We sell RC helicopter parts online, and owners of 500-class machines keep asking us for a tail servo. I want a digital one that arrives complete with mount, horn, ball and lead. Plan on 30,000 a year, at a factory cost under $15 boxed. At 6 V it must stall at 0.245 N m and average 857 deg/s over 60 degrees from rest. It has to swing 60 degrees each way and give the pushrod at least 20 N and 8 mm each way. It holds a third of stall torque for a whole flight on a 40 °C day. Free play at the output should stay under half a degree, or the tail hunts. Dry weather only.

Without our mount, the servo must drop into the usual mini opening, 35.5 x 15.5 mm, with 2.6 mm screws at 41.6 x 8 mm. The mount goes against the side of the frame on two 2.6 mm screws, the upper one 16.8 mm higher and 5.8 mm further back. The frame plate ends 3 mm above the upper screw, and the horn may swing over it. Apart from that swing and the lead, keep everything inside 65 x 30 x 45 mm and 40 g. The pushrod has a 4.75 mm ball link, and people's own 25-tooth horns for the 5 mm mini spline should fit. Supply is 4.8 to 6 V, neutral is a 1520 microsecond pulse, and the plug is the three-way 2.54 mm type.

Returns eat our margin. It has to survive a 1 m drop in its mailer, and someone who strips the gears should be able to change them with hand tools instead of sending the servo back. Our factory is a normal small-drive maker: sheet metal, CNC milling and turning, gear cutting, plastic and rubber moulding and board assembly, with outside suppliers for castings, extrusions, plating, springs, motors and bearings.

# The design

**What the pushrod asks for**

The pushrod sets the ball's radius. For 8 mm of travel at 60 degrees the ball must sit at least 8/sin 60 = 9.2 mm from the axis. For 20 N from 0.245 N m it may sit at most 12.2 mm out. Midway, at 10.7 mm, the pull at neutral would be 22.9 N at 6 V but only about 18 N at 4.8 V, where the torque falls to 0.8 x 245 = 196 mN m. So I take 9.5 mm, which gives 25.8 N at 6 V, 20.6 N at 4.8 V and 8.2 mm each way.

The structure sees more than that. At 60 degrees the rod's lever is halved, so a stalled servo can pull with 52 N. That is the load for ball, horn, bearings and lugs; only the bearings' share is worked out below, and the rest must follow before release.

**Motor and ratio**

Speed from rest is the hard target, because the rotor's inertia counts. I choose a bought coreless motor, 12 mm across, with 4 ohms, 1.85 mN m per A, 30,000 rpm free and a rotor of 0.12 g cm². With 0.3 ohm of bridge and lead it draws 6/4.3 = 1.4 A at stall and gives about 2.4 mN m after friction. Its time constant is 1.2e-8 x 3142/0.0024 = 16 ms. An iron armature with three times the inertia would need about 0.095 s for 60 degrees, and I have 0.07 s.

At 162:1 and 92% per mesh, stall torque is 2.4 x 162 x 0.65 = 253 mN m. Free speed is 30,000/162 = 185 rpm, or 1,110 deg/s. With the run-up, 60 degrees take 0.07 s.

**Five meshes in a 15 mm case**

The opening fixes the case at 35 x 15 mm. The motor stands upright at one end and the output at the other, 20.5 mm apart. A motor on its side would need a crown gear, which is harder to mesh closely.

Four meshes would save a gear. With the last kept at 23:8, the other three must average 3.8:1. An 8-tooth pinion of module 0.4 then needs a 31-tooth wheel about 12.9 mm over its tips, and the room between the walls is 12.8 mm. So there are five meshes: 8:32, 12:32, 10:23, 10:23 and 8:23. The compound gears run on two fixed 1.5 mm pins, 7.75 and 14.35 mm from the output. Modules grow from 0.3 to 0.5 and faces from 0.8 to 3.8 mm as the torque rises.

The last mesh carries 245/5.75 = 43 N. With a form factor of 0.25, the output wheel's root sees 43/(3.8 x 0.5 x 0.25) = 90 MPa at stall and 30 MPa at the steady load. Glass-filled nylon breaks near 180 MPa dry, but near 110 MPa moist and lower still when warm, so neither load is shown to be safe. Moist gears have to be run warm at both; any that fail must be metal too. A whole metal train would be stronger, but works against the cost aim. Brass goes only into the motor's pinion and the fourth gear, whose 8-tooth pinion has just 0.77 mm between bore and root. The first gear turns fastest of those on the pins and is lightly loaded, so it is acetal. The moulded compound gears are reamed to run true.

**The case as a stack**

There are four sections: bottom cover, middle case, gear deck and top cover. Four 1.6 x 20 mm screws from below clamp them.

The middle case surrounds the motor, which makes about 0.5² x 4 = 1 W at the steady load. Aluminium spreads that heat; nylon would keep it in. Milling from solid would put the motor bore and the electronics bay into machine time on every piece. An extrusion carries both in its section and leaves sawing, facing, boring and four drilled holes. The cost aim settles it.

An extrusion can't have a floor, so the gears stand on a separate deck of PA6-GF30. It carries the lower bearing, both pins and the motor's nose. The pin and nose holes are reamed in one jig located on the bearing seat, so at the deck the centre distances don't depend on how the case parts fit together. The two covers are also moulded in PA6-GF30, and the top one has the lugs.

**Output, feedback and stops**

The output gear is one moulding with wheel, shaft, 25-tooth spline and stop tab. It runs in a 4 x 7 x 2 bearing in the deck and a 5 x 8 x 2 in the cover. With the rod at 52 N, the upper bearing sees about 52 x 21.7/11.7 = 96 N, plus 24 N from the teeth. That is high for such a small ring, and the supplier has to confirm it.

A 5 kilohm potentiometer hangs under the deck on the same axis, keyed by a flat and held without play by three crush ribs. A magnetic sensor wouldn't wear, but it costs more. The tab meets shoulders in the top cover 90 degrees each side of neutral. A knocked horn therefore stops before the potentiometer's 220 degrees run out, in the mailer as well as in a crash.

**Horn, ball and mount**

The horn is moulded PA6-GF30, with its arm at the top of the hub. That puts the arm's underside 2.7 mm above the frame plate's edge and keeps the ball's nut clear of the case. The ball is turned from stainless 303 on an M2 stud.

The mount has to reach from the servo to a frame face 16 mm off the output axis. A bent sheet bracket would need separate spacers. One PA6-GF30 moulding makes a floor with a window, two rails and a cross post 26.7 mm long, and slides core the post's screw holes from both ends. The servo's four screws pass through lugs and floor into two moulded nut plates.

**Electronics and wires**

The 0.8 mm board lies in the bottom cover, with all parts on top. A foam pad presses on its bare underside and holds it up against the middle case. Two wires go to the motor and three to the potentiometer. The latter are 30 mm long, so the board can be wired and tested beside the case. The flat lead leaves through a rubber grommet low in the end wall. Motor, bearings, pins, potentiometer, screws, washers, the ball's nut, lead and plug are bought.

**Assembly and repair**

Bearing, potentiometer and motor go on the deck, the deck on the middle case, and then the pins. The first three gears, the output gear and the fourth gear go on from above. Ribs 2.6 mm high on the deck catch the top cover before the pins reach their sockets, which happens 1.95 mm short of closing. The board goes in from below, then the bottom cover and the screws.

To change gears, the owner takes the servo out of the mount, removes the horn and undoes the four case screws. The shaft is a sliding fit in the upper bearing, so the cover lifts off by hand.

**Check against the brief**

- Stall torque: to be tested; the sums give 0.253 N m at 6 V, only 3% in hand.
- Speed: to be tested; the sums give 60 degrees in 0.07 s, with almost nothing in hand for the load of horn and pushrod. If torque or speed falls short, the motor must be stronger, because the ratio only trades one for the other.
- Swing: met, 60 degrees each way inside stops at 90.
- Pushrod travel: met, 8.2 mm each way.
- Pushrod force: met at 6 V if the stall torque is, 25.8 N at neutral, where it is least; to be tested at 4.8 V, where the sums give 0.8 x 245/9.5 = 20.6 N. Friction doesn't fall with the voltage and could eat that 3%, so the pull must be measured at 4.8 V.
- A third of stall for a flight at 40 °C: to be tested.
- Free play: missed. The teeth leave 0.03 mm a mesh, which adds up to 0.52 degrees at the output. Bores and journals bring it to about 0.8 degrees, or 0.13 mm at the ball. Closer moulded teeth would risk binding. The last two meshes make 0.43 of the 0.52 degrees, so before release the output wheel and the third gear's pinion need cut teeth, and the third and fourth gears closer bores and pin holes. The third gear must then be made in two parts, like the fourth, because its own wheel is in the hob's way. So is the output wheel's stop tab, which reaches 0.6 mm beyond the roots of the teeth; how to cut past it, or where else to put it, has to be worked out. How close they can run has to be tried, and it adds to the cost.
- Size: met, 59.2 x 26.7 x 39.3 mm of 65 x 30 x 45.
- Mass: met by estimate, 36 g of 40; to be weighed.
- Mini opening: met by a 35 x 15 mm case with slots at 41.6 x 8 mm, with the servo tipped in lead end first, because the grommet stands out 1 mm.
- Frame screws, plate edge, ball link and plug: met, with the upper hole 16.8 mm higher and 5.8 mm further back, 2.7 mm under the arm, a 4.75 mm ball and three ways at 2.54 mm.
- Spline: 25 teeth, 4.95 mm across; to be tried with the horns people own.
- Supply and pulse: the board is laid out for them; to be tested with its firmware.
- Gear change with hand tools: met, with a 1.5 mm hex key and a cross-head screwdriver.
- Mailer drop: to be tested.
- $15: not costed; it has to be, at 30,000 a year, before moulds are ordered. The extruded case, the four moulded gears and the potentiometer serve it; the cut teeth that two of those gears need work against it.

Weak spots that remain: the train has no slip clutch and the board no current sensing, so a crash or a blocked pushrod can strip nylon teeth. The potentiometer's track wears, and could then hide a stall, so the board needs current sensing. The brief expects stripped gears, and the owner can change them. The case is not sealed, which dry weather allows.

The worst is the heat: blocked, the motor takes 1.4² x 4 = 8 W and can burn or catch fire. So the controller drops to a third of the drive when the potentiometer shows a stall, which leaves 0.47² x 4 = 0.9 W. How soon it must drop has to be tested.

The changes that the free play calls for are not in the model yet: it still has moulded teeth on the output wheel and the third gear's pinion, the third gear in one piece and the looser bores and pin holes.

design.py (build123d, millimetres) builds the pieces and their assembly, and ends with product, the parts list, where each made piece names the folder of its shop programs. Its other words: bodies: what moves as one, the first standing still; joins: how the copies of a body hold; joints: a tree, each at 0 in the pose drawn; stops: copies that meet at the end of a range; couples: gears, screws, belts and cables; cables: drawn only; order: each copy with the way it comes from, and how far; show: about six seconds of the product at work; yearly: how many are made in a year; spec: the ratings, loads, sizes and flows of such a product; drives: what moves each axis; tools: tool points with their payload; tolerances: datums, sizes and fits that matter, by piece. Part 1 of 2:

FILE: design.py
"""Digital coreless tail servo in its moulded mount, with horn, link ball and lead."""

import math
from collections import namedtuple
from functools import cache

from build123d import *


# ---- Case. Its four sections and the mount share one origin: the output axis at the underside.
CASE_L, CASE_W, CASE_H, CASE_R = 35, 15, 29.2, 1
CASE_X1 = 7.3  # output axis to the near end wall
CASE_X0 = CASE_X1 - CASE_L
CASE_X = CASE_X1 - CASE_L / 2
DRAFT, LEAST_DRAFT = 1, 0.6
WALL, FLOOR, RIB = 1.1, 1, 0.8
PLAY = 0.05  # at thrust faces
SPIGOT_PLAY = 0.1  # a side; the pins, the bearings and the motor do the centring
GAP = 0.2  # between faces that pass each other
LEAD_IN, INSIDE_R = 0.3, 0.3
MIDDLE_Z, DECK_Z, COVER_Z = 3.6, 13.8, 15.6  # joints of the case
SPIGOT_H, SPIGOT_DRAFT = 0.8, 5
GUIDE_H, GUIDE_L = 2.6, 12  # the ribs of the deck lead the top cover before the gear pins reach it
CASE_SCREW_D, CASE_SCREW_L, CASE_SCREW_Z, CASE_SCREW_INSET = 1.6, 20, 1.5, 1.7
CASE_SCREW_HOLE, CASE_SCREW_PILOT, CASE_SCREW_POCKET = 1.8, 1.25, 3.2
CASE_SCREWS = [(CASE_X + sx * (CASE_L / 2 - CASE_SCREW_INSET), sy * (CASE_W / 2 - CASE_SCREW_INSET)) for sx in (-1, 1) for sy in (-1, 1)]
SMALL_HEAD_D, SMALL_HEAD_RIM, SMALL_HEAD_H, TIP_ROOM = 3, 0.75, 1.3, 0.6
POST_R, LEDGE_R = 1.7, 2.4  # round the case screws

# ---- Top cover
LUG_Z, LUG_T, LUG_SPAN, LUG_W = 20, 2.5, 49, 14.8
LUG_PITCH_X, LUG_PITCH_Y, LUG_HOLE, LUG_SLOT = 41.6, 8, 4, 2.2
LUG_SEAT_D, LUG_SEAT_H = 7.2, 0.15
WASHER_Z = LUG_Z + LUG_T - LUG_SEAT_H
LUG_XS = [CASE_X - LUG_PITCH_X / 2, CASE_X + LUG_PITCH_X / 2]
LUG_HOLES = [(x, side * LUG_PITCH_Y / 2) for x in LUG_XS for side in (-1, 1)]
SHOULDER_X, SHOULDER_Z, RIDGE_X, RIDGE_Z, EAVES_Z = -24, 24, -1.5, 27.8, 23
HUMP_Z, HUMP_NECK_R = 28.5, 1.5
HUMP_FOOT = dict(z=23.6, x0=-26.5, half=7.3, tail_r=5, x1=-7.6, neck_x=-5.8, neck=5.5)
HUMP_TOP = dict(z=HUMP_Z, x0=-23.2, half=6.6, tail_r=2.8, x1=-8, neck_x=-6.3, neck=4.8)
BOSS_R, BOSS_FOOT_R, BOSS_FOOT_Z, BOSS_HOLE = 6.2, 7.05, 24.6, 6.6
EDGE_R = 0.3
LABEL_X, LABEL_L, LABEL_W, LABEL_R, LABEL_T = -15.1, 13.8, 10.6, 1, 0.15
LABEL_RIM = 0.2
HUMP_ROOM_X0, HUMP_ROOM_X1, HUMP_ROOM_W, HUMP_ROOM_R = -22.4, -9.4, 11.2, 2

# ---- Gear train: five spur meshes, 162 : 1
# The backlash is that of the mesh, and each gear gives half of it.
Teeth = namedtuple("Teeth", "module count shift trim backlash angle")
BACKLASH = 0.03
JIG_POSITION = 0.04  # the zone in which a reamed hole of deck or gear lies
MOTOR_PINION, WHEEL_1 = Teeth(0.3, 8, 0.5, 0.1, BACKLASH, 20), Teeth(0.3, 32, 0.05, 0.05, BACKLASH, 20)  # the finest hob is module 0.3
PINION_1, WHEEL_2 = Teeth(0.3, 12, 0.25, 0, BACKLASH, 25), Teeth(0.3, 32, -0.25, 0, BACKLASH, 25)
PINION_2, WHEEL_3 = Teeth(0.4, 10, 0.25, 0.05, BACKLASH, 25), Teeth(0.4, 23, -0.25, 0, BACKLASH, 25)
PINION_3, WHEEL_4 = Teeth(0.4, 10, 0.35, 0.07, BACKLASH, 25), Teeth(0.4, 23, -0.35, 0.05, BACKLASH, 25)
PINION_4, OUTPUT_WHEEL = Teeth(0.5, 8, 0.3, 0.08, BACKLASH, 25), Teeth(0.5, 23, -0.3, 0, BACKLASH, 25)
PIN_B_X = -OUTPUT_WHEEL.module * (PINION_4.count + OUTPUT_WHEEL.count) / 2
PIN_A_X = PIN_B_X - WHEEL_2.module * (PINION_1.count + WHEEL_2.count) / 2
MOTOR_X = PIN_A_X - 6.15  # the shifted first mesh stands a little wider than its pitch circles
FACE_1, FACE_2, FACE_3, FACE_4, OUTPUT_FACE = 0.8, 1, 1.2, 2.2, 3.8
GEAR_GAP = 6 * PLAY  # between gears that pass each other: twice the end float on a pin, which has three thrust faces
WHEEL_1_Z = COVER_Z + GEAR_GAP
WHEEL_2_Z = WHEEL_1_Z + FACE_1 + GEAR_GAP
WHEEL_3_Z = WHEEL_2_Z + FACE_2 + GEAR_GAP
OUTPUT_Z = WHEEL_3_Z + FACE_3 + GEAR_GAP
WHEEL_4_Z = OUTPUT_Z + OUTPUT_FACE + GEAR_GAP
TRAIN_TOP = WHEEL_4_Z + FACE_4
HUB_4_D, HUB_4_L, HUB_4_PRESS = 3, 1.7, 0.02  # the fourth gear bears the most: a brass wheel pressed on a brass pinion
WHEEL_4_SINK_D = HUB_4_D + 2 * (FACE_4 - HUB_4_L)  # the boss of the cover reaches into it, for a longer socket
THRUST_A_Z, THRUST_B_Z = TRAIN_TOP + PLAY, WHEEL_4_Z + HUB_4_L + PLAY  # the bosses of the cover
PIN_D, PIN_L, PIN_CHAMFER, PIN_BOSS_R, PIN_PRESS = 1.5, 13.8, 0.15, 2, 0.01  # DIN 5402 needle roller, in reamed holes
PIN_VENT_D = 0.8
GEAR_BORE, GEAR_SINK_D, GEAR_COLLAR_R = 1.51, 2, 1.35  # the bores are reamed
PINION_Z, PINION_L, PINION_BORE = COVER_Z, 1.5, 0.99

# ---- Output shaft, its bearings and stops
Bearing = namedtuple("Bearing", "bore outside width")
UPPER_BEARING, LOWER_BEARING = Bearing(5, 8, 2), Bearing(4, 7, 2)  # MR85 and MR74
RING_T, RUNNING_FIT = 0.4, 0.02  # a side
END_FLOAT = 0.15  # the output stands on the lower bearing, and can rise so far
UPPER_BEARING_Z = TRAIN_TOP + GEAR_GAP
LOWER_BEARING_Z = WHEEL_2_Z - GEAR_GAP - LOWER_BEARING.width
UPPER_SHOULDER_D, LOWER_SHOULDER_D = 5.4, 4.7
JOURNAL_PLAY, SEAT_PRESS = 0.005, 0.01  # the outer rings stay in deck and cover; the shaft slides into the inner rings
SPLINE_TEETH, SPLINE_D, SPLINE_ROOT_D, SPLINE_TOP = 25, 4.95, 4.45, 32.9  # 25-tooth servo spline
TAB_R, TAB_H, TAB_ANGLE, STOP_ANGLE, STOP_BACK_X = 5.6, 1.9, 30, 90, -2.8
GEAR_ROOM = 0.2
OUTPUT_DISH_R0, OUTPUT_DISH_R1, OUTPUT_DISH_H = 2.6, 3.7, 1.4
GATE_ROOM = 0.5  # the foot of the shaft ends inside its bearing, so that the gate's stub clears the potentiometer
GRIP_RIB_R, GRIP_RIB_H, GRIP_RIB_L, GRIP_RIB_Y = 0.2, 0.045, 1.5, 0.45  # crush ribs in the socket for the potentiometer's shaft
SOCKET_BAND = 0.065  # the socket's tolerance, which two facing ribs more than take up

# ---- Motor
MOTOR_D, MOTOR_CAN_L, MOTOR_SHELL, MOTOR_FRONT, MOTOR_SHAFT_D = 12, 10.6, 0.8, 1.4, 1
MOTOR_NOSE_D, MOTOR_NOSE_H, MOTOR_CAP_H, MOTOR_CAP_SPIGOT = 4, 1.2, 0.3, 0.5
MOTOR_TUBE_D, MOTOR_TUBE_WALL, MOTOR_TUBE_L, MOTOR_BUSH_L = 3, 0.5, 7.6, 1.5
MAGNET_D, MAGNET_L, CUP_D, CUP_T, CUP_Z0, CUP_Z1 = 9, 5.7, 10.1, 0.35, -8.7, -1.6
COMMUTATOR_D, ROTOR_HUB_T, BRUSH_H = 1.8, 0.8, 0.5
MOTOR_TAB_Y, MOTOR_TAB_W, MOTOR_TAB_T, MOTOR_TAB_L = 3.9, 1.4, 0.3, 1.2
MOTOR_SCREW_D, MOTOR_SCREW_PITCH, MOTOR_SCREW_L, MOTOR_SCREW_HEAD_D = 1.6, 0.35, 3, 3.2  # ISO 7045 M1.6
MOTOR_SCREW_YS = (-3.75, 3.75)
MOTOR_SEAT_D, MOTOR_NOSE_HOLE, EXTRUDED_BORE = 12.05, 4.01, 11.7
PROFILE_WALL, PROFILE_R = 1.2, 0.4

# ---- Potentiometer
POT_Z, POT_D, POT_H, POT_BUSH_D, POT_BUSH_H = DECK_Z, 9.5, 3.6, 5.5, 0.8
POT_SHAFT_D, POT_FLAT, POT_SHAFT_L = 1.5, 1.1, 5.5
POT_EARS, POT_EAR_R, POT_EAR_T = [(-5.3, -3.9), (-5.3, 3.9)], 1.7, 0.8
POT_SCREW_L = 5
POT_LUG_X, POT_LUG_PITCH, POT_LUG_W, POT_LUG_T, POT_LUG_L = -2.6, 2, 1, 0.3, 1.5

# ---- Board, pad, wires and grommet
BOARD_T, BOARD_X0, BOARD_X1, BOARD_W, BOARD_NOTCH = 0.8, -14.2, 5.1, 12.5, 1.8
BOARD_Z = MIDDLE_Z - BOARD_T
LEDGE_Z = BOARD_Z - 0.1  # all parts are on top of the board; the pad presses its bare underside up against the middle case
LEAD_PAD_X, LEAD_PAD_PITCH, MOTOR_PAD_X, MOTOR_PAD_Y, POT_PAD_X = -12.3, 1.8, -9.6, 1.5, 3.7
LIP_L, END_LIP_W = 1.5, 6
PAD_X, PAD_L, PAD_W, PAD_T, PAD_R, PAD_SQUEEZE = -2.5, 9, 9, 2, 1, 0.6
PAD_Z = BOARD_Z + PAD_SQUEEZE - PAD_T
CORE_D, MOTOR_WIRE_D, POT_WIRE_D = 1.2, 0.7, 0.6
MOTOR_BOW_Y, MOTOR_BOW_R, POT_LOOP_X, POT_LOOP_R = 4.7, 2.4, -10.5, 2
LEAD_Z = BOARD_Z - CORE_D / 2
GROMMET_W, GROMMET_BOOT_L, GROMMET_BOOT_H = 5.3, 1, 3.8
GROMMET_EAR_W, GROMMET_EAR_T = 7, 0.8
GROMMET_SQUEEZE = 0.15  # a side: the closed case grips the lead through it
GROMMET_NOTCH_W = GROMMET_W - 2 * GROMMET_SQUEEZE

# ---- Horn and link ball
HORN_ANGLE = 71.5  # from +x; neutral is square to the case
FROM_NEUTRAL = HORN_ANGLE - 90
HORN_Z, HUB_R, HUB_H, HUB_CROWN = 29.6, 4, 4.8, 0.3
ARM_T, ARM_L, ARM_TIP_R = 2.2, 23.1, 2.3
BALL_RADIUS, HORN_HOLES, HORN_HOLE_D = 9.5, (13.8, 17, 20.5), 1.4
HORN_RECESS_D, HORN_WEB = 6.1, 1.2
HORN_SCREW_D, HORN_SCREW_L, HORN_SCREW_HOLE, HORN_SCREW_PILOT, HORN_SCREW_PITCH = 2.2, 8, 2.4, 2, 0.8
HORN_SCREW_HEAD_D, HORN_SCREW_RIM, HORN_SCREW_HEAD_H = 5.4, 1, 1.7
BALL_D, BALL_Z, BALL_TOP, BALL_NECK_R = 4.75, 3, 4.9, 0.5  # for a 4.75 ball link
BALL_FLANGE_D, BALL_STUD_D, BALL_STUD_L, BALL_PITCH = 3.8, 2, 4.4, 0.4
BALL_SHANK_L, BALL_ROOT_R, BALL_HOLE, BALL_DRILL_DEPTH = 1.4, 0.2, 2.02, 1.8  # the plain shank bears in the horn, and the thread runs out on it
HEX_KEY, HEX_DEPTH, HEX_SINK_D = 1.5, 1.3, 1.9
NUT_AF, NUT_H = 4, 1.6  # ISO 4032 M2

# ---- Mount
MOUNT_Z, MOUNT_HALF, MOUNT_WALL, MOUNT_X1 = 17.5, 10.7, 1.2, 14.2
RAIL_TOP = [(-42.4, 28.8), (-34, 28.4), (-26, 27.4), (-16, 25.7), (-6, 24.1), (3, 22.8), (MOUNT_X1 - 0.1, 21.8)]
RAIL_END_R = 1.2
FLANGE_T, FLANGE_HALF, FLANGE_X1, BLEND_R = 1.6, 15.2, 8, 0.5
UPPER_ROD, LOWER_ROD, ROD_R, LOWER_ROD_R, ROD_HOLE = (-42.4, 26.5), (-36.6, 9.7), 2.45, 2.3, 2.1
POST_Y, POST_KNEE, POST_WAIST = 16, (-34.1, 18.7), (-41.4, 23.5)
POST_HOLLOW = [(-37.6, 12.4), (-35.6, 12.8), (-35.5, 18.5), (-39.2, 23.5), (-40, 23.1)]
SEAM_W = 0.5
GUSSET_X1 = -12
WINDOW_L, WINDOW_W, LEAD_NOTCH_L, LEAD_NOTCH_W = 35.5, 15.5, 1.5, 5.7
SCREW_D, SCREW_HOLE, SCREW_PILOT, SCREW_PITCH = 2.6, 2.8, 2.05, 0.9
WASHER_D, WASHER_T = 6.5, 0.5  # JIS B 1256 for M2.6
MOUNT_SCREW_L, MOUNT_SCREW_HEAD_D, MOUNT_SCREW_RIM, MOUNT_SCREW_HEAD_H, MOUNT_SCREW_TOP_D = 12, 4.7, 0.3, 1.5, 2.3
NUT_PLATE_W, NUT_PLATE_T, NUT_PLATE_H = 5.7, 1.6, 7

# ---- Plug: three-way servo plug of 2.54 pitch
PLUG_L, PLUG_W, PLUG_T, PLUG_PITCH, PLUG_CHAMFER, PLUG_BACK = 14, 8, 2.7, 2.54, 0.8, 4
PLUG_CAVITY, PLUG_ENTRY, PLUG_NOSE, PLUG_WINDOW_X, PLUG_WINDOW_L = 1.9, 0.9, 0.8, 7.5, 2.5
LATCH_X, LATCH_W, LATCH_RELIEF = 2.5, 1.5, 0.6
CONTACT_L, CONTACT_W, CONTACT_BARREL_L, CONTACT_WALL = 11.5, 1.8, 4.5, 0.2
PLUG_PLACE = Location((18.7, 113, 12.3), (-19, 79, 67))
# The lead as it lies: x, y, z of the red core, and the twist of the ribbon
LEAD_RUN = [(-37, 1.6, 2.2, -25), (-45.5, 4.3, 2.2, -55), (-53.3, 11.8, 2.2, -60), (-58.2, 22, 2.2, -65), (-55.5, 30.7, 2, -70), (-51.3, 34.5, 2, -85),
            (-44.7, 36.8, 2, -105), (-37, 39.5, 2, -140), (-27.2, 43.5, 2, -190), (-19.7, 46.5, 2, -215), (-15.2, 50, 2, -250), (-11.8, 62, 2, -265),
            (-6.1, 76.6, 3.5, -235), (-1.2, 83.7, 4.5, -230), (4.6, 89, 6, -240), (11.6, 93.6, 7.5, -250), (16.5, 98, 9, -270), (20.3, 105, 12.5, -280)]

BASE = (Align.CENTER, Align.CENTER, Align.MIN)
HANG = (Align.CENTER, Align.CENTER, Align.MAX)
UPSIDE_DOWN = (180, 0, 0)


def level(z):
    return Plane.XY.offset(z)


def polar(radius, degrees):
    return radius * math.cos(math.radians(degrees)), radius * math.sin(math.radians(degrees))


def drafted(sketch, height, angle=DRAFT):
    """The sketch raised, or sunk by a negative height, with sides that lean in by the angle."""
    with BuildPart() as solid:
        for face in sketch.faces():
            with BuildPart() as prism:
                extrude(face, amount=height, dir=(0, 0, 1))
                draft(prism.faces() - prism.faces().filter_by(Plane.XY), Plane(face.center(), z_dir=(0, 0, height)), angle)
    return solid.part


def tip_radius(teeth):
    return teeth.module * (teeth.count / 2 + 1 + teeth.shift - teeth.trim)


def root_radius(teeth):
    return teeth.module * (teeth.count / 2 - 1.25 + teeth.shift)


def meshed(turn, teeth, mate):
    """The turn of the next gear toward the motor at which its teeth lie in the gaps of this one."""
    return -(180 - teeth.count * (180 - turn)) / mate.count


@cache
def gear_outline(teeth):
    """Involute teeth with full round roots, the first on +x."""
    pressure = math.radians(teeth.angle)
    pitch_r, step = teeth.module * teeth.count / 2, 360 / teeth.count
    base_r, tip_r, root_r = pitch_r * math.cos(pressure), tip_radius(teeth), root_radius(teeth)
    thickness = teeth.module * (math.pi / 2 + 2 * teeth.shift * math.tan(pressure)) - teeth.backlash / 2

    def half_angle(radius):
        roll = math.acos(min(base_r / radius, 1))
        return math.degrees(thickness / (2 * pitch_r) + math.tan(pressure) - pressure - math.tan(roll) + roll)

    def to_flank(radius):
        """From the middle of a gap at this radius: the distance to the flank, and the radius at which it is nearest. Inside the base circle the flank is radial."""
        gap = math.radians(step / 2 - half_angle(base_r))
        if radius * math.cos(gap) < base_r:
            return radius * math.sin(gap), radius * math.cos(gap)
        distance = base_r * math.radians(step / 2 - half_angle(radius))
        return distance, math.hypot(base_r, math.sqrt(radius**2 - base_r**2) - distance)

    # The root is one arc that touches the root circle and runs into both flanks without a corner
    round_r = 0
    for _ in range(20):
        round_r, foot_r = to_flank(root_r + round_r)
    start_r = max(base_r, foot_r)
    radii = [start_r + (tip_r - start_r) * (k / 6) ** 1.5 for k in range(7)]
    with BuildSketch() as outline:
        with BuildLine():
            for k in range(teeth.count):
                middle = k * step
                for side in (-1, 1):
                    Spline([polar(r, middle + side * half_angle(r)) for r in radii])
                    if start_r > foot_r:
                        Line(polar(foot_r, middle + side * half_angle(foot_r)), polar(start_r, middle + side * half_angle(start_r)))
                ThreePointArc([polar(tip_r, middle + side * half_angle(tip_r)) for side in (-1, 0, 1)])
                ThreePointArc(polar(foot_r, middle + half_angle(foot_r)), polar(root_r, middle + step / 2), polar(foot_r, middle + step - half_angle(foot_r)))
        make_face()
    return outline.sketch


def spline_outline(first_tooth):
    """The serration of shaft and horn: a push fit."""
    step = 360 / SPLINE_TEETH
    flanks = [(SPLINE_ROOT_D, -0.4), (SPLINE_D, -0.12), (SPLINE_D, 0.12), (SPLINE_ROOT_D, 0.4)]
    with BuildSketch() as outline:
        Polygon([polar(d / 2, first_tooth + (k + share) * step) for k in range(SPLINE_TEETH) for d, share in flanks], align=None)
    return outline.sketch


def sector(radius, angle):
    """A slice of a disc, centred on +x."""
    with BuildSketch() as outline:
        with BuildLine():
            Polyline(polar(radius, -angle / 2), (0, 0), polar(radius, angle / 2))
            ThreePointArc(polar(radius, -angle / 2), (radius, 0), polar(radius, angle / 2))
        make_face()
    return outline.sketch


def flatted_round():
    """The section of the potentiometer's shaft and of its socket, a push fit; the flat is toward +x."""
    with BuildSketch() as outline:
        Circle(POT_SHAFT_D / 2)
        with Locations((POT_FLAT - POT_SHAFT_D / 2, 0)):
            Rectangle(POT_SHAFT_D, POT_SHAFT_D * 2, align=(Align.MIN, Align.CENTER), mode=Mode.SUBTRACT)
    return outline.sketch


def grip_ribs():
    """Crush ribs, two on the flat of the socket and one facing it, so that the potentiometer follows the output without play."""
    sunk = GRIP_RIB_R - GRIP_RIB_H
    flat_x, back_x = POT_FLAT - POT_SHAFT_D / 2 + sunk, -POT_SHAFT_D / 2 - sunk
    with BuildSketch() as ribs:
        with Locations((flat_x, -GRIP_RIB_Y), (flat_x, GRIP_RIB_Y), (back_x, 0)):
            Circle(GRIP_RIB_R)
    return ribs.sketch


def case_outline():
    with BuildSketch() as outline:
        with Locations((CASE_X, 0)):
            RectangleRounded(CASE_L, CASE_W, CASE_R)
    return outline.sketch


def corners(radius):
    """A round about each case screw, squared off out through its corner of the case."""
    with BuildSketch() as outline:
        for x, y in CASE_SCREWS:
            with Locations((x + math.copysign(CASE_SCREW_INSET, x - CASE_X), y + math.copysign(CASE_SCREW_INSET, y))):
                RectangleRounded(2 * (radius + CASE_SCREW_INSET), 2 * (radius + CASE_SCREW_INSET), radius)
    return outline.sketch


def room_outline(post_r):
    """The inside of a cover, between its walls and corner posts."""
    with BuildSketch() as outline:
        with Locations((CASE_X, 0)):
            Rectangle(CASE_L - 2 * WALL, CASE_W - 2 * WALL)
        add(corners(post_r), mode=Mode.SUBTRACT)
    return outline.sketch


def hump_outline(z, x0, half, tail_r, x1, neck_x, neck):
    with BuildSketch(level(z)) as outline:
        side = [(x0, half), (x1, half), (neck_x, neck), (0, neck)]
        Polygon(*[(x, -y) for x, y in side], *reversed(side), align=None)
        fillet(outline.vertices().group_by(Axis.X)[0], tail_r)
        fillet(outline.vertices().filter_by_position(Axis.X, x1 - GAP, neck_x + GAP), HUMP_NECK_R)
    return outline.sketch


def make_top_cover():
    room_z = SHOULDER_Z - WALL
    gear_room_z = OUTPUT_Z + OUTPUT_FACE + GEAR_GAP
    seat_top = UPPER_BEARING_Z + UPPER_BEARING.width
    with BuildPart() as cover:
        # Skirt and walls, drafted both ways from the underside of the lugs, under a pitched roof
        add(drafted(level(LUG_Z) * case_outline(), CASE_H - LUG_Z))
        add(drafted(level(LUG_Z) * case_outline(), COVER_Z - LUG_Z))
        with BuildSketch(Plane.XZ):
            Polygon((CASE_X0, 0), (CASE_X1, 0), (CASE_X1, EAVES_Z), (RIDGE_X, RIDGE_Z), (SHOULDER_X, SHOULDER_Z), (CASE_X0, SHOULDER_Z), align=None)
        extrude(amount=CASE_W, both=True, mode=Mode.INTERSECT)
        fillet([edge for edge in cover.edges() if edge.bounding_box().min.Z > EAVES_Z - GAP], GAP)
        # Gear hump and bearing boss
        with BuildPart() as hump:
            loft([hump_outline(**HUMP_FOOT), hump_outline(**HUMP_TOP)])
            fillet(hump.edges().group_by(Axis.Z)[-1], EDGE_R)
        with BuildSketch(Plane.XZ) as boss:
            Polygon((0, LUG_Z), (BOSS_FOOT_R + PLAY, LUG_Z), (BOSS_FOOT_R, BOSS_FOOT_Z), (BOSS_R, CASE_H), (0, CASE_H), align=None)
            fillet(boss.vertices().group_by(Axis.Y)[-1].sort_by(Axis.X)[-1], EDGE_R)
        revolve(axis=Axis.Z)
        # Lugs with open slots, and a shallow seat for each washer
        with BuildPart() as lugs:
            with BuildSketch(level(LUG_Z)):
                with Locations((CASE_X, 0)):
                    RectangleRounded(LUG_SPAN, LUG_W, CASE_R)
            extrude(amount=LUG_T, taper=DRAFT)
            fillet(lugs.edges().group_by(Axis.Z)[-1], GAP)
            with Locations([(x, y, WASHER_Z) for x, y in LUG_HOLES]):
                Cone(LUG_SEAT_D / 2 - LUG_SEAT_H, LUG_SEAT_D / 2, LUG_SEAT_H, align=BASE, mode=Mode.SUBTRACT)
        with BuildSketch(level(LUG_Z)):
            for x, y in LUG_HOLES:
                with Locations((x, y)):
                    Circle(LUG_HOLE / 2)
                    Rectangle(LUG_HOLE + WALL, LUG_SLOT, align=(Align.MIN if x > 0 else Align.MAX, Align.CENTER))
        extrude(amount=LUG_T, mode=Mode.SUBTRACT)
        # Recess for the label
        with BuildSketch(level(HUMP_Z)):
            with Locations((LABEL_X, 0)):
                RectangleRounded(LABEL_L + 2 * LABEL_RIM, LABEL_W + 2 * LABEL_RIM, LABEL_R + LABEL_RIM)
        extrude(amount=-LABEL_T, mode=Mode.SUBTRACT)
        # Gear room
        add(drafted(level(COVER_Z) * room_outline(POST_R), room_z - COVER_Z), mode=Mode.SUBTRACT)
        with BuildPart(mode=Mode.SUBTRACT) as hump_room:
            with BuildSketch(level(room_z)):
                with Locations(((HUMP_ROOM_X0 + HUMP_ROOM_X1) / 2 - WALL / 2, 0)):
                    RectangleRounded(HUMP_ROOM_X1 - HUMP_ROOM_X0 + 2 * WALL, HUMP_ROOM_W + WALL, HUMP_ROOM_R + WALL)
            with BuildSketch(level(HUMP_Z - WALL)):
                with Locations(((HUMP_ROOM_X0 + HUMP_ROOM_X1) / 2, 0)):
                    RectangleRounded(HUMP_ROOM_X1 - HUMP_ROOM_X0, HUMP_ROOM_W, HUMP_ROOM_R)
            loft()
            fillet(hump_room.edges().group_by(Axis.Z)[-1], INSIDE_R)
        for x, wheel, z0, z1 in ((PIN_B_X, WHEEL_4, room_z, UPPER_BEARING_Z), (0, OUTPUT_WHEEL, COVER_Z, gear_room_z)):
            with Locations((x, 0, z0)):
                Cone(tip_radius(wheel) + GEAR_ROOM + 2 * PLAY, tip_radius(wheel) + GEAR_ROOM, z1 - z0, align=BASE, mode=Mode.SUBTRACT)
        with BuildSketch(level(room_z)) as coring:
            with Locations((PIN_B_X, 0)):
                Rectangle(STOP_BACK_X - PIN_B_X, CASE_W - 2 * WALL - 2 * GAP, align=(Align.MIN, Align.CENTER))
            fillet(coring.vertices(), EDGE_R)
        extrude(amount=gear_room_z + TAB_H - room_z, taper=DRAFT, mode=Mode.SUBTRACT)
        # Track of the stop tab: its two ends are the stops
        with BuildSketch(level(gear_room_z)):
            add(sector(TAB_R + GEAR_ROOM, 2 * STOP_ANGLE + TAB_ANGLE))
        extrude(amount=TAB_H, mode=Mode.SUBTRACT)
        # Seat for the MR85 bearing, with a lead-in
        seat_r = (UPPER_BEARING.outside - SEAT_PRESS) / 2
        with BuildSketch(Plane.XZ):
            Polygon((0, gear_room_z), (seat_r + GAP, gear_room_z), (seat_r + GAP, UPPER_BEARING_Z - LEAD_IN), (seat_r, UPPER_BEARING_Z),
                    (seat_r, seat_top), (BOSS_HOLE / 2, seat_top), (BOSS_HOLE / 2, CASE_H), (0, CASE_H), align=None)
        revolve(axis=Axis.Z, mode=Mode.SUBTRACT)
        # Sockets for the gear pins and pilot holes for the case screws
        for x, z in ((PIN_A_X, THRUST_A_Z), (PIN_B_X, THRUST_B_Z)):
            with BuildPart() as socket_boss:
                with Locations((x, 0, z)):
                    Cylinder(PIN_BOSS_R, HUMP_Z - RIB - z, align=BASE)
                chamfer(socket_boss.edges().sort_by(Axis.Z)[0], PIN_BOSS_R - GEAR_COLLAR_R)
            with Locations((x, 0, z)):
                Cylinder(PIN_D / 2, DECK_Z + PIN_L + PLAY - z, align=BASE, mode=Mode.SUBTRACT)
                Cone(PIN_D / 2 + PIN_CHAMFER, PIN_D / 2, PIN_CHAMFER, align=BASE, mode=Mode.SUBTRACT)
        with Locations([(x, y, COVER_Z) for x, y in CASE_SCREWS]):
            Cylinder(CASE_SCREW_PILOT / 2, CASE_SCREW_Z + CASE_SCREW_L + TIP_ROOM - COVER_Z, align=BASE, mode=Mode.SUBTRACT)
    return cover.part


def make_label():
    with BuildPart() as label:
        with BuildSketch():
            RectangleRounded(LABEL_L, LABEL_W, LABEL_R)
        extrude(amount=LABEL_T)
    return label.part


def spigots(wall, length):
    """Ribs that lie against the inside of three walls of the next section of the case, all but the one at the motor's end."""
    with BuildSketch() as ribs:
        with Locations([(PIN_A_X + LIP_L, side * (CASE_W / 2 - wall - SPIGOT_PLAY - RIB / 2)) for side in (-1, 1)]):
            Rectangle(length, RIB)
        with Locations((CASE_X1 - wall - SPIGOT_PLAY - RIB / 2, 0)):
            Rectangle(RIB, END_LIP_W)
    return ribs.sketch


def make_gear_deck():
    seat_r = (LOWER_BEARING.outside - SEAT_PRESS) / 2
    seat_top = LOWER_BEARING_Z + LOWER_BEARING.width
    ear_z = POT_Z - POT_H + POT_EAR_T
    with BuildPart() as deck:
        with BuildSketch(level(DECK_Z)):
            add(case_outline())
        extrude(amount=COVER_Z - DECK_Z, taper=3 * DRAFT)
        # Ribs with a lead-in that guide the top cover, and spigots into the middle case
        with BuildPart() as guides:
            with BuildSketch(level(COVER_Z)):
                add(spigots(WALL, GUIDE_L))
                with Locations((CASE_X0 + WALL + SPIGOT_PLAY + RIB / 2, 0)):
                    Rectangle(RIB, END_LIP_W)
            extrude(amount=GUIDE_H, taper=DRAFT)
            tops = guides.faces().group_by(Axis.Z)[-1]
            chamfer([top.edges().sort_by(SortBy.LENGTH)[-2:].sort_by_distance((CASE_X, 0, COVER_Z))[-1] for top in tops], LEAD_IN)
        add(drafted(level(DECK_Z) * spigots(PROFILE_WALL, END_LIP_W), -SPIGOT_H, SPIGOT_DRAFT))
        # Screw bosses for the potentiometer
        with Locations([(x, y, ear_z) for x, y in POT_EARS]):
            Cone(POT_EAR_R - 2 * PLAY, POT_EAR_R - PLAY, POT_Z - ear_z, align=BASE)
            Cylinder(CASE_SCREW_PILOT / 2, COVER_Z - ear_z, align=BASE, mode=Mode.SUBTRACT)
        # Seat for the MR74 bearing
        with Locations((0, 0, COVER_Z)):
            Cylinder(seat_r + RIB, seat_top - COVER_Z, align=BASE)
        with BuildSketch(Plane.XZ):
            Polygon((0, POT_Z), (POT_BUSH_D / 2 + PLAY, POT_Z), (POT_BUSH_D / 2 + PLAY, LOWER_BEARING_Z), (seat_r, LOWER_BEARING_Z),
                    (seat_r, seat_top - LEAD_IN), (seat_r + GAP, seat_top), (0, seat_top), align=None)
        revolve(axis=Axis.Z, mode=Mode.SUBTRACT)
        # Thrust bosses and press holes for the gear pins: pin A stops on the wall of the motor's bore, pin B on a vented floor of its own
        with Locations((PIN_B_X, 0, DECK_Z)):
            Cone(GEAR_COLLAR_R, PIN_BOSS_R, RIB, align=HANG)
            Cylinder(PIN_VENT_D / 2, RIB, align=HANG, mode=Mode.SUBTRACT)
        with Locations((PIN_A_X, 0, DECK_Z), (PIN_B_X, 0, DECK_Z)):
            Cylinder(GEAR_COLLAR_R, WHEEL_1_Z - PLAY - DECK_Z, align=BASE)
            Cylinder((PIN_D - PIN_PRESS) / 2, WHEEL_1_Z - DECK_Z, align=BASE, mode=Mode.SUBTRACT)
        with Locations([(x, 0, WHEEL_1_Z - PLAY) for x in (PIN_A_X, PIN_B_X)]):
            Cone((PIN_D - PIN_PRESS) / 2, PIN_D / 2 + PIN_CHAMFER, PIN_CHAMFER, align=HANG, mode=Mode.SUBTRACT)
        # The motor is centred by its nose, and drawn against the underside by two screws
        with Locations((MOTOR_X, 0, DECK_Z)):
            Cone(MOTOR_NOSE_HOLE / 2 + GAP, MOTOR_NOSE_HOLE / 2, GAP, align=BASE, mode=Mode.SUBTRACT)
        with BuildSketch(level(DECK_Z)):
            with Locations((MOTOR_X, 0)):
                Circle(MOTOR_NOSE_HOLE / 2)
            with Locations(*CASE_SCREWS, *[(MOTOR_X, y) for y in MOTOR_SCREW_YS]):
                Circle(CASE_SCREW_HOLE / 2)
        extrude(amount=COVER_Z - DECK_Z, mode=Mode.SUBTRACT)
    return deck.part


def middle_profile(bore_d):
    """Section of the middle case: the motor's bore, and the bay for potentiometer and board."""
    with BuildSketch() as bay:
        with Locations((MOTOR_X, 0)):
            Rectangle(CASE_X1 - PROFILE_WALL - MOTOR_X, CASE_W - 2 * PROFILE_WALL, align=(Align.MIN, Align.CENTER))
            Circle(EXTRUDED_BORE / 2 + PROFILE_WALL, mode=Mode.SUBTRACT)
        add(corners(CASE_SCREW_HOLE / 2 + PROFILE_WALL), mode=Mode.SUBTRACT)
        fillet(bay.vertices().group_by(Axis.Y)[0] + bay.vertices().group_by(Axis.Y)[-1], PROFILE_R)
        fillet(bay.vertices().group_by(Axis.X)[-1], PROFILE_R)
    with BuildSketch() as profile:
        add(case_outline())
        add(bay.sketch, mode=Mode.SUBTRACT)
        with Locations((MOTOR_X, 0)):
            Circle(bore_d / 2, mode=Mode.SUBTRACT)
    return profile.sketch


def make_middle_case():
    with BuildPart() as case:
        with BuildSketch(level(MIDDLE_Z)):
            add(middle_profile(MOTOR_SEAT_D))
        extrude(amount=DECK_Z - MIDDLE_Z)
        with Locations([(x, y, DECK_Z) for x, y in CASE_SCREWS]):
            Hole(CASE_SCREW_HOLE / 2)
        with Locations((MOTOR_X, 0, DECK_Z)):
            Cone(MOTOR_SEAT_D / 2, MOTOR_SEAT_D / 2 + LEAD_IN, LEAD_IN, align=HANG, mode=Mode.SUBTRACT)
    return case.part


def make_bottom_cover():
    lip_y = CASE_W / 2 - PROFILE_WALL - SPIGOT_PLAY - RIB
    lip_x = CASE_X1 - PROFILE_WALL - SPIGOT_PLAY - RIB
    with BuildPart() as cover:
        add(drafted(level(MIDDLE_Z) * case_outline(), -MIDDLE_Z))
        fillet(cover.edges().group_by(Axis.Z)[0], EDGE_R)
        # The room, with a ledge for the board on each corner post
        with BuildSketch(level(MIDDLE_Z)):
            add(room_outline(POST_R))
        extrude(amount=LEDGE_Z - MIDDLE_Z, mode=Mode.SUBTRACT)
        with BuildPart(mode=Mode.SUBTRACT) as room:
            add(drafted(level(LEDGE_Z) * room_outline(LEDGE_R), FLOOR - LEDGE_Z))
            fillet(room.edges().group_by(Axis.Z)[0], INSIDE_R)
        # Raised field for the pad
        with BuildSketch(level(FLOOR)):
            with Locations((PAD_X, 0)):
                RectangleRounded(PAD_L + 2 * LEAD_IN, PAD_W + 2 * LEAD_IN, PAD_R + LEAD_IN)
        extrude(amount=PAD_Z - FLOOR, taper=SPIGOT_DRAFT)
        # Blocks that locate and carry the board, each with a lip into the middle case
        for side in (-1, 1):
            with Locations((BOARD_X0 - 2 * PLAY, side * lip_y, FLOOR)):
                outward = Align.MIN if side > 0 else Align.MAX
                Box(2 * LIP_L, WALL, LEDGE_Z - FLOOR, align=(Align.CENTER, outward, Align.MIN))
                Box(LIP_L, WALL, MIDDLE_Z - FLOOR, align=(Align.MAX, outward, Align.MIN))
        with Locations((lip_x, 0, FLOOR)):
            Box(WALL, END_LIP_W / 2, MIDDLE_Z - FLOOR, align=(Align.MIN, Align.CENTER, Align.MIN))
        with BuildSketch(level(MIDDLE_Z)):
            with Locations([(BOARD_X0 - 2 * PLAY - LIP_L / 2, side * (lip_y + RIB / 2)) for side in (-1, 1)]):
                Rectangle(LIP_L, RIB)
            with Locations((lip_x + RIB / 2, 0)):
                Rectangle(RIB, END_LIP_W / 2)
        extrude(amount=SPIGOT_H, taper=SPIGOT_DRAFT)
        # Notch for the grommet, holes and open corner pockets for the case screws
        with Locations((CASE_X0 - WALL / 2, 0, MIDDLE_Z)):
            Box(2 * WALL, GROMMET_NOTCH_W, MIDDLE_Z - FLOOR, align=(Align.MIN, Align.CENTER, Align.MAX), mode=Mode.SUBTRACT)
        with BuildSketch():
            add(corners(CASE_SCREW_POCKET / 2))
        extrude(amount=CASE_SCREW_Z, mode=Mode.SUBTRACT)
        with Locations([(x, y, MIDDLE_Z) for x, y in CASE_SCREWS]):
            Hole(CASE_SCREW_HOLE / 2)
    return cover.part


def make_grommet():
    """Along x from the outside of the end wall, about the middle core of the lead."""
    with BuildPart() as grommet:
        with BuildSketch(Plane.YZ):
            with Locations((0, (FLOOR + MIDDLE_Z) / 2 - LEAD_Z)):
                Rectangle(GROMMET_W, MIDDLE_Z - FLOOR + 2 * GROMMET_SQUEEZE)
        extrude(amount=WALL + PLAY)
        with BuildSketch(Plane.YZ):
            RectangleRounded(GROMMET_W, GROMMET_BOOT_H, EDGE_R)
        extrude(amount=GROMMET_BOOT_L, dir=(-1, 0, 0), taper=3 * DRAFT)
        with BuildSketch(Plane.YZ.offset(WALL + PLAY)):
            with Locations((0, FLOOR - LEAD_Z)):
                Rectangle(GROMMET_EAR_W, BOARD_Z - FLOOR, align=(Align.CENTER, Align.MIN))
        extrude(amount=GROMMET_EAR_T)
        with BuildSketch(Plane.YZ):
            SlotOverall(3 * CORE_D, CORE_D)
        extrude(amount=2 * WALL, both=True, mode=Mode.SUBTRACT)
    return grommet.part


def board_outline():
    with BuildSketch() as outline:
        with Locations(((BOARD_X0 + BOARD_X1) / 2, 0)):
            Rectangle(BOARD_X1 - BOARD_X0, BOARD_W)
        add(corners(BOARD_NOTCH), mode=Mode.SUBTRACT)
    return outline.sketch


def make_control_board():
    with BuildPart() as board:
        extrude(board_outline(), amount=BOARD_T)
    return board.part


def make_insulating_pad():
    with BuildPart() as pad:
        with BuildSketch():
            RectangleRounded(PAD_L, PAD_W, PAD_R)
        extrude(amount=PAD_T)
    return pad.part


def dish(hub_r, rim_r, z, depth):
    """The ring with rounded corners that is cored out of a wheel's face, so deep to each side of z."""
    with BuildPart() as ring:
        with BuildSketch(Plane.XZ):
            with Locations(((hub_r + rim_r) / 2, z)):
                RectangleRounded(rim_r - hub_r, 2 * depth, GAP)
        revolve(axis=Axis.Z)
    return ring.part


def make_first_gear():
    length = WHEEL_3_Z - WHEEL_1_Z - PLAY
    with BuildPart() as gear:
        extrude(gear_outline(WHEEL_1), amount=FACE_1)
        extrude(gear_outline(PINION_1), amount=length)
        with Locations(Location((0, 0, 0), UPSIDE_DOWN)):
            CounterSinkHole(GEAR_BORE / 2, GEAR_SINK_D / 2, counter_sink_angle=90)
    return gear.part


def make_second_gear():
    hub_l, length = WHEEL_2_Z - WHEEL_1_Z, OUTPUT_Z - WHEEL_2_Z - PLAY
    with BuildPart() as gear:
        extrude(gear_outline(WHEEL_2), amount=FACE_2)
        extrude(gear_outline(PINION_2), amount=OUTPUT_Z - WHEEL_2_Z - GEAR_GAP)
        with Locations((0, 0, -hub_l)):
            Cylinder(GEAR_COLLAR_R, hub_l + length, align=BASE)
        with Locations(Location((0, 0, -hub_l), UPSIDE_DOWN)):
            CounterSinkHole(GEAR_BORE / 2, GEAR_SINK_D / 2, counter_sink_angle=90)
    return gear.part


def make_third_gear():
    length = TRAIN_TOP - WHEEL_3_Z
    with BuildPart() as gear:
        extrude(gear_outline(WHEEL_3), amount=FACE_3)
        extrude(gear_outline(PINION_3), amount=length)
        Cone(tip_radius(PINION_3) + GAP, tip_radius(PINION_3) + PLAY, WHEEL_4_Z - WHEEL_3_Z - GEAR_GAP, align=BASE)
        with Locations(Location((0, 0, 0), UPSIDE_DOWN)):
            CounterSinkHole(GEAR_BORE / 2, GEAR_SINK_D / 2, counter_sink_angle=90)
    return gear.part


def make_fourth_pinion():
    """From the shoulder on which its wheel is pressed."""
    with BuildPart() as pinion:
        Cylinder((HUB_4_D + HUB_4_PRESS) / 2, HUB_4_L, align=BASE)
        chamfer(pinion.edges().sort_by(Axis.Z)[-1], PIN_CHAMFER)
        extrude(gear_outline(PINION_4), amount=OUTPUT_Z - WHEEL_4_Z)
        with Locations((0, 0, HUB_4_L)):
            Hole(GEAR_BORE / 2)
    return pinion.part


def make_fourth_wheel():
    with BuildPart() as wheel:
        extrude(gear_outline(WHEEL_4), amount=FACE_4)
        with Locations((0, 0, FACE_4)):
            CounterSinkHole(HUB_4_D / 2, WHEEL_4_SINK_D / 2, counter_sink_angle=90)
    return wheel.part


def make_output_gear():
    """From the underside of its wheel; the stop tab points along +x."""
    foot, lower = LOWER_BEARING_Z + GATE_ROOM - OUTPUT_Z, LOWER_BEARING_Z + LOWER_BEARING.width - OUTPUT_Z
    upper, neck, top = UPPER_BEARING_Z - END_FLOAT - OUTPUT_Z, CASE_H - OUTPUT_Z, SPLINE_TOP - OUTPUT_Z
    lower_r, upper_r = (LOWER_BEARING.bore - JOURNAL_PLAY) / 2, (UPPER_BEARING.bore - JOURNAL_PLAY) / 2
    with BuildPart() as gear:
        extrude(gear_outline(OUTPUT_WHEEL), amount=OUTPUT_FACE)
        with BuildSketch(Plane.XZ):
            Polygon((0, foot), (lower_r - GAP, foot), (lower_r, foot + LEAD_IN), (lower_r, lower), (LOWER_SHOULDER_D / 2, lower), (LOWER_SHOULDER_D / 2 + PLAY, 0),
                    (UPPER_SHOULDER_D / 2 + 2 * PLAY, 0), (UPPER_SHOULDER_D / 2, upper), (upper_r, upper), (upper_r, upper + END_FLOAT + UPPER_BEARING.width),
                    (SPLINE_D / 2 + RUNNING_FIT / 2, neck), (0, neck), align=None)
        revolve(axis=Axis.Z)
        with BuildSketch(level(neck)):
            add(spline_outline(90))
        extrude(amount=top - neck)
        # The tab stands on teeth that never come into mesh
        extrude(sector(TAB_R, TAB_ANGLE), amount=OUTPUT_FACE + TAB_H)
        add(dish(OUTPUT_DISH_R0, OUTPUT_DISH_R1, 0, OUTPUT_DISH_H), mode=Mode.SUBTRACT)
        # Flatted socket for the potentiometer's shaft, ribbed at its mouth, and pilot hole for the horn screw
        with BuildSketch(level(foot)):
            add(flatted_round())
        extrude(amount=-foot, mode=Mode.SUBTRACT)
        with BuildSketch(level(foot)):
            add(grip_ribs())
        extrude(amount=GRIP_RIB_L)
        Cone(HORN_SCREW_PILOT / 2 - top * math.tan(math.radians(LEAST_DRAFT)), HORN_SCREW_PILOT / 2, top, align=BASE, mode=Mode.SUBTRACT)
        with Locations((0, 0, top)):
            Cone(HORN_SCREW_HOLE / 2 - LEAD_IN, HORN_SCREW_HOLE / 2, LEAD_IN, align=HANG, mode=Mode.SUBTRACT)
    return gear.part


def make_motor_pinion():
    with BuildPart() as pinion:
        extrude(gear_outline(MOTOR_PINION), amount=PINION_L)
        Cylinder(PINION_BORE / 2, PINION_L, align=BASE, mode=Mode.SUBTRACT)
    return pinion.part


def make_gear_pin():
    with BuildPart() as pin:
        Cylinder(PIN_D / 2, PIN_L, align=BASE)
        chamfer(pin.edges().filter_by(GeomType.CIRCLE), PIN_CHAMFER)
    return pin.part


def make_inner_ring(bearing):
    with BuildPart() as ring:
        Cylinder(bearing.bore / 2 + RING_T, bearing.width, align=BASE)
        Cylinder(bearing.bore / 2, bearing.width, align=BASE, mode=Mode.SUBTRACT)
    return ring.part


def make_outer_ring(bearing):
    with BuildPart() as ring:
        Cylinder(bearing.outside / 2, bearing.width, align=BASE)
        Cylinder(bearing.outside / 2 - RING_T, bearing.width, align=BASE, mode=Mode.SUBTRACT)
        with Locations((0, 0, bearing.width / 2)):
            Cylinder((bearing.outside - RING_T) / 2, bearing.width - 2 * GAP)
            Cylinder(bearing.bore / 2 + RING_T + RUNNING_FIT, bearing.width, mode=Mode.SUBTRACT)
    return ring.part


def make_motor_shell():
    """Steel can with its nose, two tapped holes, bearing tube and two bushes, hanging from the front face."""
    with BuildPart() as shell:
        Cylinder(MOTOR_D / 2, MOTOR_CAN_L, align=HANG)
        fillet(shell.edges().sort_by(Axis.Z)[-1], EDGE_R)
        with Locations([(0, y) for y in MOTOR_SCREW_YS]):
            Hole(MOTOR_SCREW_D / 2, MOTOR_FRONT)
        with Locations((0, 0, -MOTOR_FRONT)):
            Cylinder(MOTOR_D / 2 - MOTOR_SHELL, MOTOR_CAN_L, align=HANG, mode=Mode.SUBTRACT)
        Cylinder(MOTOR_NOSE_D / 2, MOTOR_NOSE_H, align=BASE)
        Cylinder(MOTOR_TUBE_D / 2, MOTOR_TUBE_L, align=HANG)
        with Locations((0, 0, MOTOR_NOSE_H)):
            Hole(MOTOR_SHAFT_D / 2 + RUNNING_FIT)
        with Locations((0, 0, MOTOR_NOSE_H - MOTOR_BUSH_L)):
            Cylinder(MOTOR_TUBE_D / 2 - MOTOR_TUBE_WALL, MOTOR_TUBE_L + MOTOR_NOSE_H - 2 * MOTOR_BUSH_L, align=HANG, mode=Mode.SUBTRACT)
    return shell.part


def make_motor_magnet():
    with BuildPart() as magnet:
        with Locations((0, 0, -MOTOR_TUBE_L)):
            Cylinder(MAGNET_D / 2, MAGNET_L, align=BASE)
            Cylinder(MOTOR_TUBE_D / 2, MAGNET_L, align=BASE, mode=Mode.SUBTRACT)
    return magnet.part


def make_motor_end_cap():
    """With its two brushes and solder tabs."""
    inside = -MOTOR_CAN_L + MOTOR_CAP_SPIGOT
    with BuildPart() as cap:
        with Locations((0, 0, inside)):
            Cylinder(MOTOR_D / 2 - MOTOR_SHELL, MOTOR_CAP_H + MOTOR_CAP_SPIGOT, align=HANG)
        for side in (-1, 1):
            with Locations((0, side * MOTOR_TAB_Y, -MOTOR_CAN_L - MOTOR_CAP_H)):
                Box(MOTOR_TAB_W, MOTOR_TAB_T, MOTOR_TAB_L, align=HANG)
            with Locations((side * MOTOR_TAB_Y, side * (COMMUTATOR_D + MOTOR_TAB_T) / 2, inside)):
                Box(MOTOR_TAB_W, MOTOR_TAB_W, MOTOR_TAB_L, align=BASE)
            with Locations((side * MOTOR_TAB_Y / 3, side * (COMMUTATOR_D + MOTOR_TAB_T) / 2, inside + BRUSH_H)):
                Box(MOTOR_TAB_Y, MOTOR_TAB_T, BRUSH_H, align=BASE)
    return cap.part

def make_motor_rotor():
    """Shaft, hub and commutator."""
    tail = -MOTOR_CAN_L + MOTOR_CAP_SPIGOT + PLAY
    with BuildPart() as rotor:
        with Locations((0, 0, tail)):
            Cylinder(MOTOR_SHAFT_D / 2, PINION_Z + PINION_L - DECK_Z - tail, align=BASE)
        with Locations((0, 0, CUP_Z0)):
            Cylinder(CUP_D / 2 - CUP_T, ROTOR_HUB_T, align=BASE)
            Cylinder(COMMUTATOR_D / 2, CUP_Z0 - tail - GAP, align=HANG)
        with Locations((0, 0, -MOTOR_TUBE_L - PLAY)):
            Cylinder(COMMUTATOR_D / 2, ROTOR_HUB_T, align=HANG)
    return rotor.part


def make_motor_winding():
    with BuildPart() as cup:
        with Locations((0, 0, CUP_Z0)):
            Cylinder(CUP_D / 2, CUP_Z1 - CUP_Z0, align=BASE)
            Cylinder(CUP_D / 2 - CUP_T, CUP_Z1 - CUP_Z0, align=BASE, mode=Mode.SUBTRACT)
    return cup.part


def make_potentiometer():
    """Body with bush, two ears and three lugs, hanging from its seating face."""
    with BuildPart() as pot:
        Cylinder(POT_D / 2, POT_H, align=HANG)
        Cylinder(POT_BUSH_D / 2, POT_BUSH_H, align=BASE)
        with BuildSketch(level(-POT_H)):
            for x, y in POT_EARS:
                SlotCenterPoint((x / 2, y / 2), (x, y), 2 * POT_EAR_R)
            with Locations(POT_EARS):
                Circle(CASE_SCREW_HOLE / 2, mode=Mode.SUBTRACT)
        extrude(amount=POT_EAR_T)
        with Locations([(POT_LUG_X, k * POT_LUG_PITCH, -POT_H) for k in (-1, 0, 1)]):
            Box(POT_LUG_T, POT_LUG_W, POT_LUG_L, align=HANG)
        with Locations((0, 0, -POT_H / 2)):
            Cylinder(POT_D / 2 - RIB, POT_H / 2, mode=Mode.SUBTRACT)
            Cylinder((POT_SHAFT_D + PLAY) / 2, POT_H, align=BASE, mode=Mode.SUBTRACT)
    return pot.part


def make_potentiometer_shaft():
    """With the disc that carries the wiper."""
    with BuildPart() as shaft:
        with Locations((0, 0, -POT_H / 2)):
            Cylinder(POT_D / 2 - RIB - GAP, POT_H / 2 - 2 * PLAY)
            Cylinder(POT_SHAFT_D / 2, POT_H / 2 + POT_BUSH_H, align=BASE)
        extrude(flatted_round(), amount=POT_SHAFT_L)
        chamfer(shaft.edges().group_by(Axis.Z)[-1], PIN_CHAMFER)
    return shaft.part


def make_horn():
    """From the underside of its hub; the arm points along +x."""
    arm_z, socket_h = HUB_H - ARM_T, SPLINE_TOP - HORN_Z
    tip_x = ARM_L - ARM_TIP_R
    lean = math.degrees(math.acos((HUB_R - ARM_TIP_R) / tip_x))
    tip_dx, tip_dy = polar(ARM_TIP_R, lean)
    with BuildPart() as horn:
        with BuildSketch(level(arm_z)):
            with BuildLine():
                ThreePointArc(polar(HUB_R, lean), (-HUB_R, 0), polar(HUB_R, -lean))
                Line(polar(HUB_R, -lean), (tip_x + tip_dx, -tip_dy))
                ThreePointArc((tip_x + tip_dx, -tip_dy), (ARM_L, 0), (tip_x + tip_dx, tip_dy))
                Line((tip_x + tip_dx, tip_dy), polar(HUB_R, lean))
            make_face()
        extrude(amount=ARM_T, taper=DRAFT)
        fillet(horn.edges().group_by(Axis.Z)[-1], GAP)
        Cone(HUB_R - 3 * PLAY, HUB_R - 2 * PLAY, arm_z, align=BASE)
        with Locations((0, 0, HUB_H)):
            Cone(HUB_R - EDGE_R, HUB_R - 2 * EDGE_R, HUB_CROWN, align=BASE)
        fillet(horn.edges().group_by(Axis.Z)[-1], EDGE_R)
        # Splined socket with a lead-in
        extrude(spline_outline(0), amount=socket_h, mode=Mode.SUBTRACT)
        Cone(SPLINE_D / 2 + GAP, SPLINE_ROOT_D / 2 - PLAY, 2 * GAP, align=BASE, mode=Mode.SUBTRACT)
        with Locations((0, 0, HUB_H + HUB_CROWN)):
            CounterBoreHole(HORN_SCREW_HOLE / 2, HORN_RECESS_D / 2, HUB_H + HUB_CROWN - socket_h - HORN_WEB)
        with Locations([(x, 0, HUB_H) for x in HORN_HOLES]):
            Hole(HORN_HOLE_D / 2)
        with Locations((BALL_RADIUS, 0, HUB_H)):
            CounterSinkHole(BALL_HOLE / 2, BALL_HOLE / 2 + BALL_ROOT_R, counter_sink_angle=90)
    return horn.part


def ball_corners():
    """Radius and height at which the flange runs into the neck, the neck into the ball, and the ball into its flat top."""
    flange_r, reach = BALL_FLANGE_D / 2, BALL_D / 2 + BALL_NECK_R
    drop, share = math.sqrt(reach**2 - flange_r**2), BALL_D / 2 / reach
    top_r = math.sqrt((BALL_D / 2) ** 2 - (BALL_TOP - BALL_Z) ** 2)
    return (flange_r, BALL_Z - drop - BALL_NECK_R), (flange_r * share, BALL_Z - drop * share), (top_r, BALL_TOP)


def make_link_ball():
    """From the face that bears on the horn."""
    flange, neck, top = ball_corners()
    stud_r = BALL_STUD_D / 2
    with BuildPart() as ball:
        with BuildSketch(Plane.XZ) as profile:
            with BuildLine():
                Polyline(top, (0, BALL_TOP), (0, -BALL_STUD_L), (stud_r - LEAD_IN, -BALL_STUD_L), (stud_r, LEAD_IN - BALL_STUD_L), (stud_r, 0), (BALL_FLANGE_D / 2, 0), flange)
                TangentArc(flange, neck, tangent=(-1, 0))
                ThreePointArc(neck, (BALL_D / 2, BALL_Z), top)
            make_face()
            fillet(profile.vertices().sort_by_distance((stud_r, 0))[0], BALL_ROOT_R)
        revolve(axis=Axis.Z)
        with BuildSketch(level(BALL_TOP)):
            RegularPolygon(HEX_KEY / 2, 6, major_radius=False)
        extrude(amount=-HEX_DEPTH, mode=Mode.SUBTRACT)
        with Locations((0, 0, BALL_TOP)):
            CounterSinkHole(HEX_KEY / 2, HEX_SINK_D / 2, BALL_DRILL_DEPTH, counter_sink_angle=90)
    return ball.part


def make_screw(d, length, head_d, rim, head_h, top_d):
    """A pointed shank under a domed head, from the face that bears on the work."""
    with BuildPart() as screw:
        with BuildSketch(Plane.XZ):
            with BuildLine():
                Polyline((top_d / 2, head_h), (0, head_h), (0, -length), (d / 4, -length), (d / 2, d / 2 - length), (d / 2, 0), (head_d / 2, 0), (head_d / 2, rim))
                RadiusArc((head_d / 2, rim), (top_d / 2, head_h), -0.7 * head_d)
            make_face()
        revolve(axis=Axis.Z)
    return screw.part


def make_cross_screw(d, length, head_d, rim, head_h):
    with BuildPart() as screw:
        add(make_screw(d, length, head_d, rim, head_h, head_d / 4))
        with BuildSketch(level(head_h)):
            Rectangle(0.46 * head_d, 0.13 * head_d)
            Rectangle(0.13 * head_d, 0.46 * head_d)
            Rectangle(0.22 * head_d, 0.22 * head_d, rotation=45)
        extrude(amount=-0.7 * head_h, mode=Mode.SUBTRACT)
    return screw.part


def make_horn_screw():
    return make_cross_screw(HORN_SCREW_D, HORN_SCREW_L, HORN_SCREW_HEAD_D, HORN_SCREW_RIM, HORN_SCREW_HEAD_H)


def make_small_screw(length):
    return make_cross_screw(CASE_SCREW_D, length, SMALL_HEAD_D, SMALL_HEAD_RIM, SMALL_HEAD_H)


def make_motor_screw():
    return make_cross_screw(MOTOR_SCREW_D, MOTOR_SCREW_L, MOTOR_SCREW_HEAD_D, SMALL_HEAD_RIM, SMALL_HEAD_H)


def make_mounting_screw():
    with BuildPart() as screw:
        add(make_screw(SCREW_D, MOUNT_SCREW_L, MOUNT_SCREW_HEAD_D, MOUNT_SCREW_RIM, MOUNT_SCREW_HEAD_H, MOUNT_SCREW_TOP_D))
        with BuildSketch(level(MOUNT_SCREW_HEAD_H)):
            RegularPolygon(HEX_KEY / 2, 6, major_radius=False)
        extrude(amount=-HEX_DEPTH, mode=Mode.SUBTRACT)
        with Locations((0, 0, MOUNT_SCREW_HEAD_H)):
            Cone(HEX_SINK_D / 2 - LEAD_IN, HEX_SINK_D / 2, LEAD_IN, align=HANG, mode=Mode.SUBTRACT)
    return screw.part


def make_washer():
    with BuildPart() as washer:
        Cylinder(WASHER_D / 2, WASHER_T, align=BASE)
        Cylinder(SCREW_HOLE / 2, WASHER_T, align=BASE, mode=Mode.SUBTRACT)
    return washer.part


def make_ball_nut():
    with BuildPart() as nut:
        with BuildSketch():
            RegularPolygon(NUT_AF / 2, 6, major_radius=False)
            Circle(BALL_STUD_D / 2, mode=Mode.SUBTRACT)
        extrude(amount=NUT_H)
    return nut.part


def make_nut_plate():
    """A strap with two screw bosses, hanging from the face that bears on the mount."""
    with BuildPart() as plate:
        with BuildSketch():
            SlotCenterToCenter(LUG_PITCH_Y, NUT_PLATE_W, rotation=90)
        extrude(amount=-NUT_PLATE_T)
        with Locations((0, -LUG_PITCH_Y / 2), (0, LUG_PITCH_Y / 2)):
            Cone(NUT_PLATE_W / 2 - GAP, NUT_PLATE_W / 2 - 2 * PLAY, NUT_PLATE_H, align=HANG)
            Hole(SCREW_PILOT / 2)
            Cone(SCREW_PILOT / 2, SCREW_PILOT / 2 + LEAD_IN, LEAD_IN, align=HANG, mode=Mode.SUBTRACT)
    return plate.part


def tangent_point(centre, radius, point, side):
    """Where a line from the point touches the circle."""
    dx, dz = point[0] - centre[0], point[1] - centre[1]
    x, z = polar(radius, math.degrees(math.atan2(dz, dx) + side * math.acos(radius / math.hypot(dx, dz))))
    return centre[0] + x, centre[1] + z
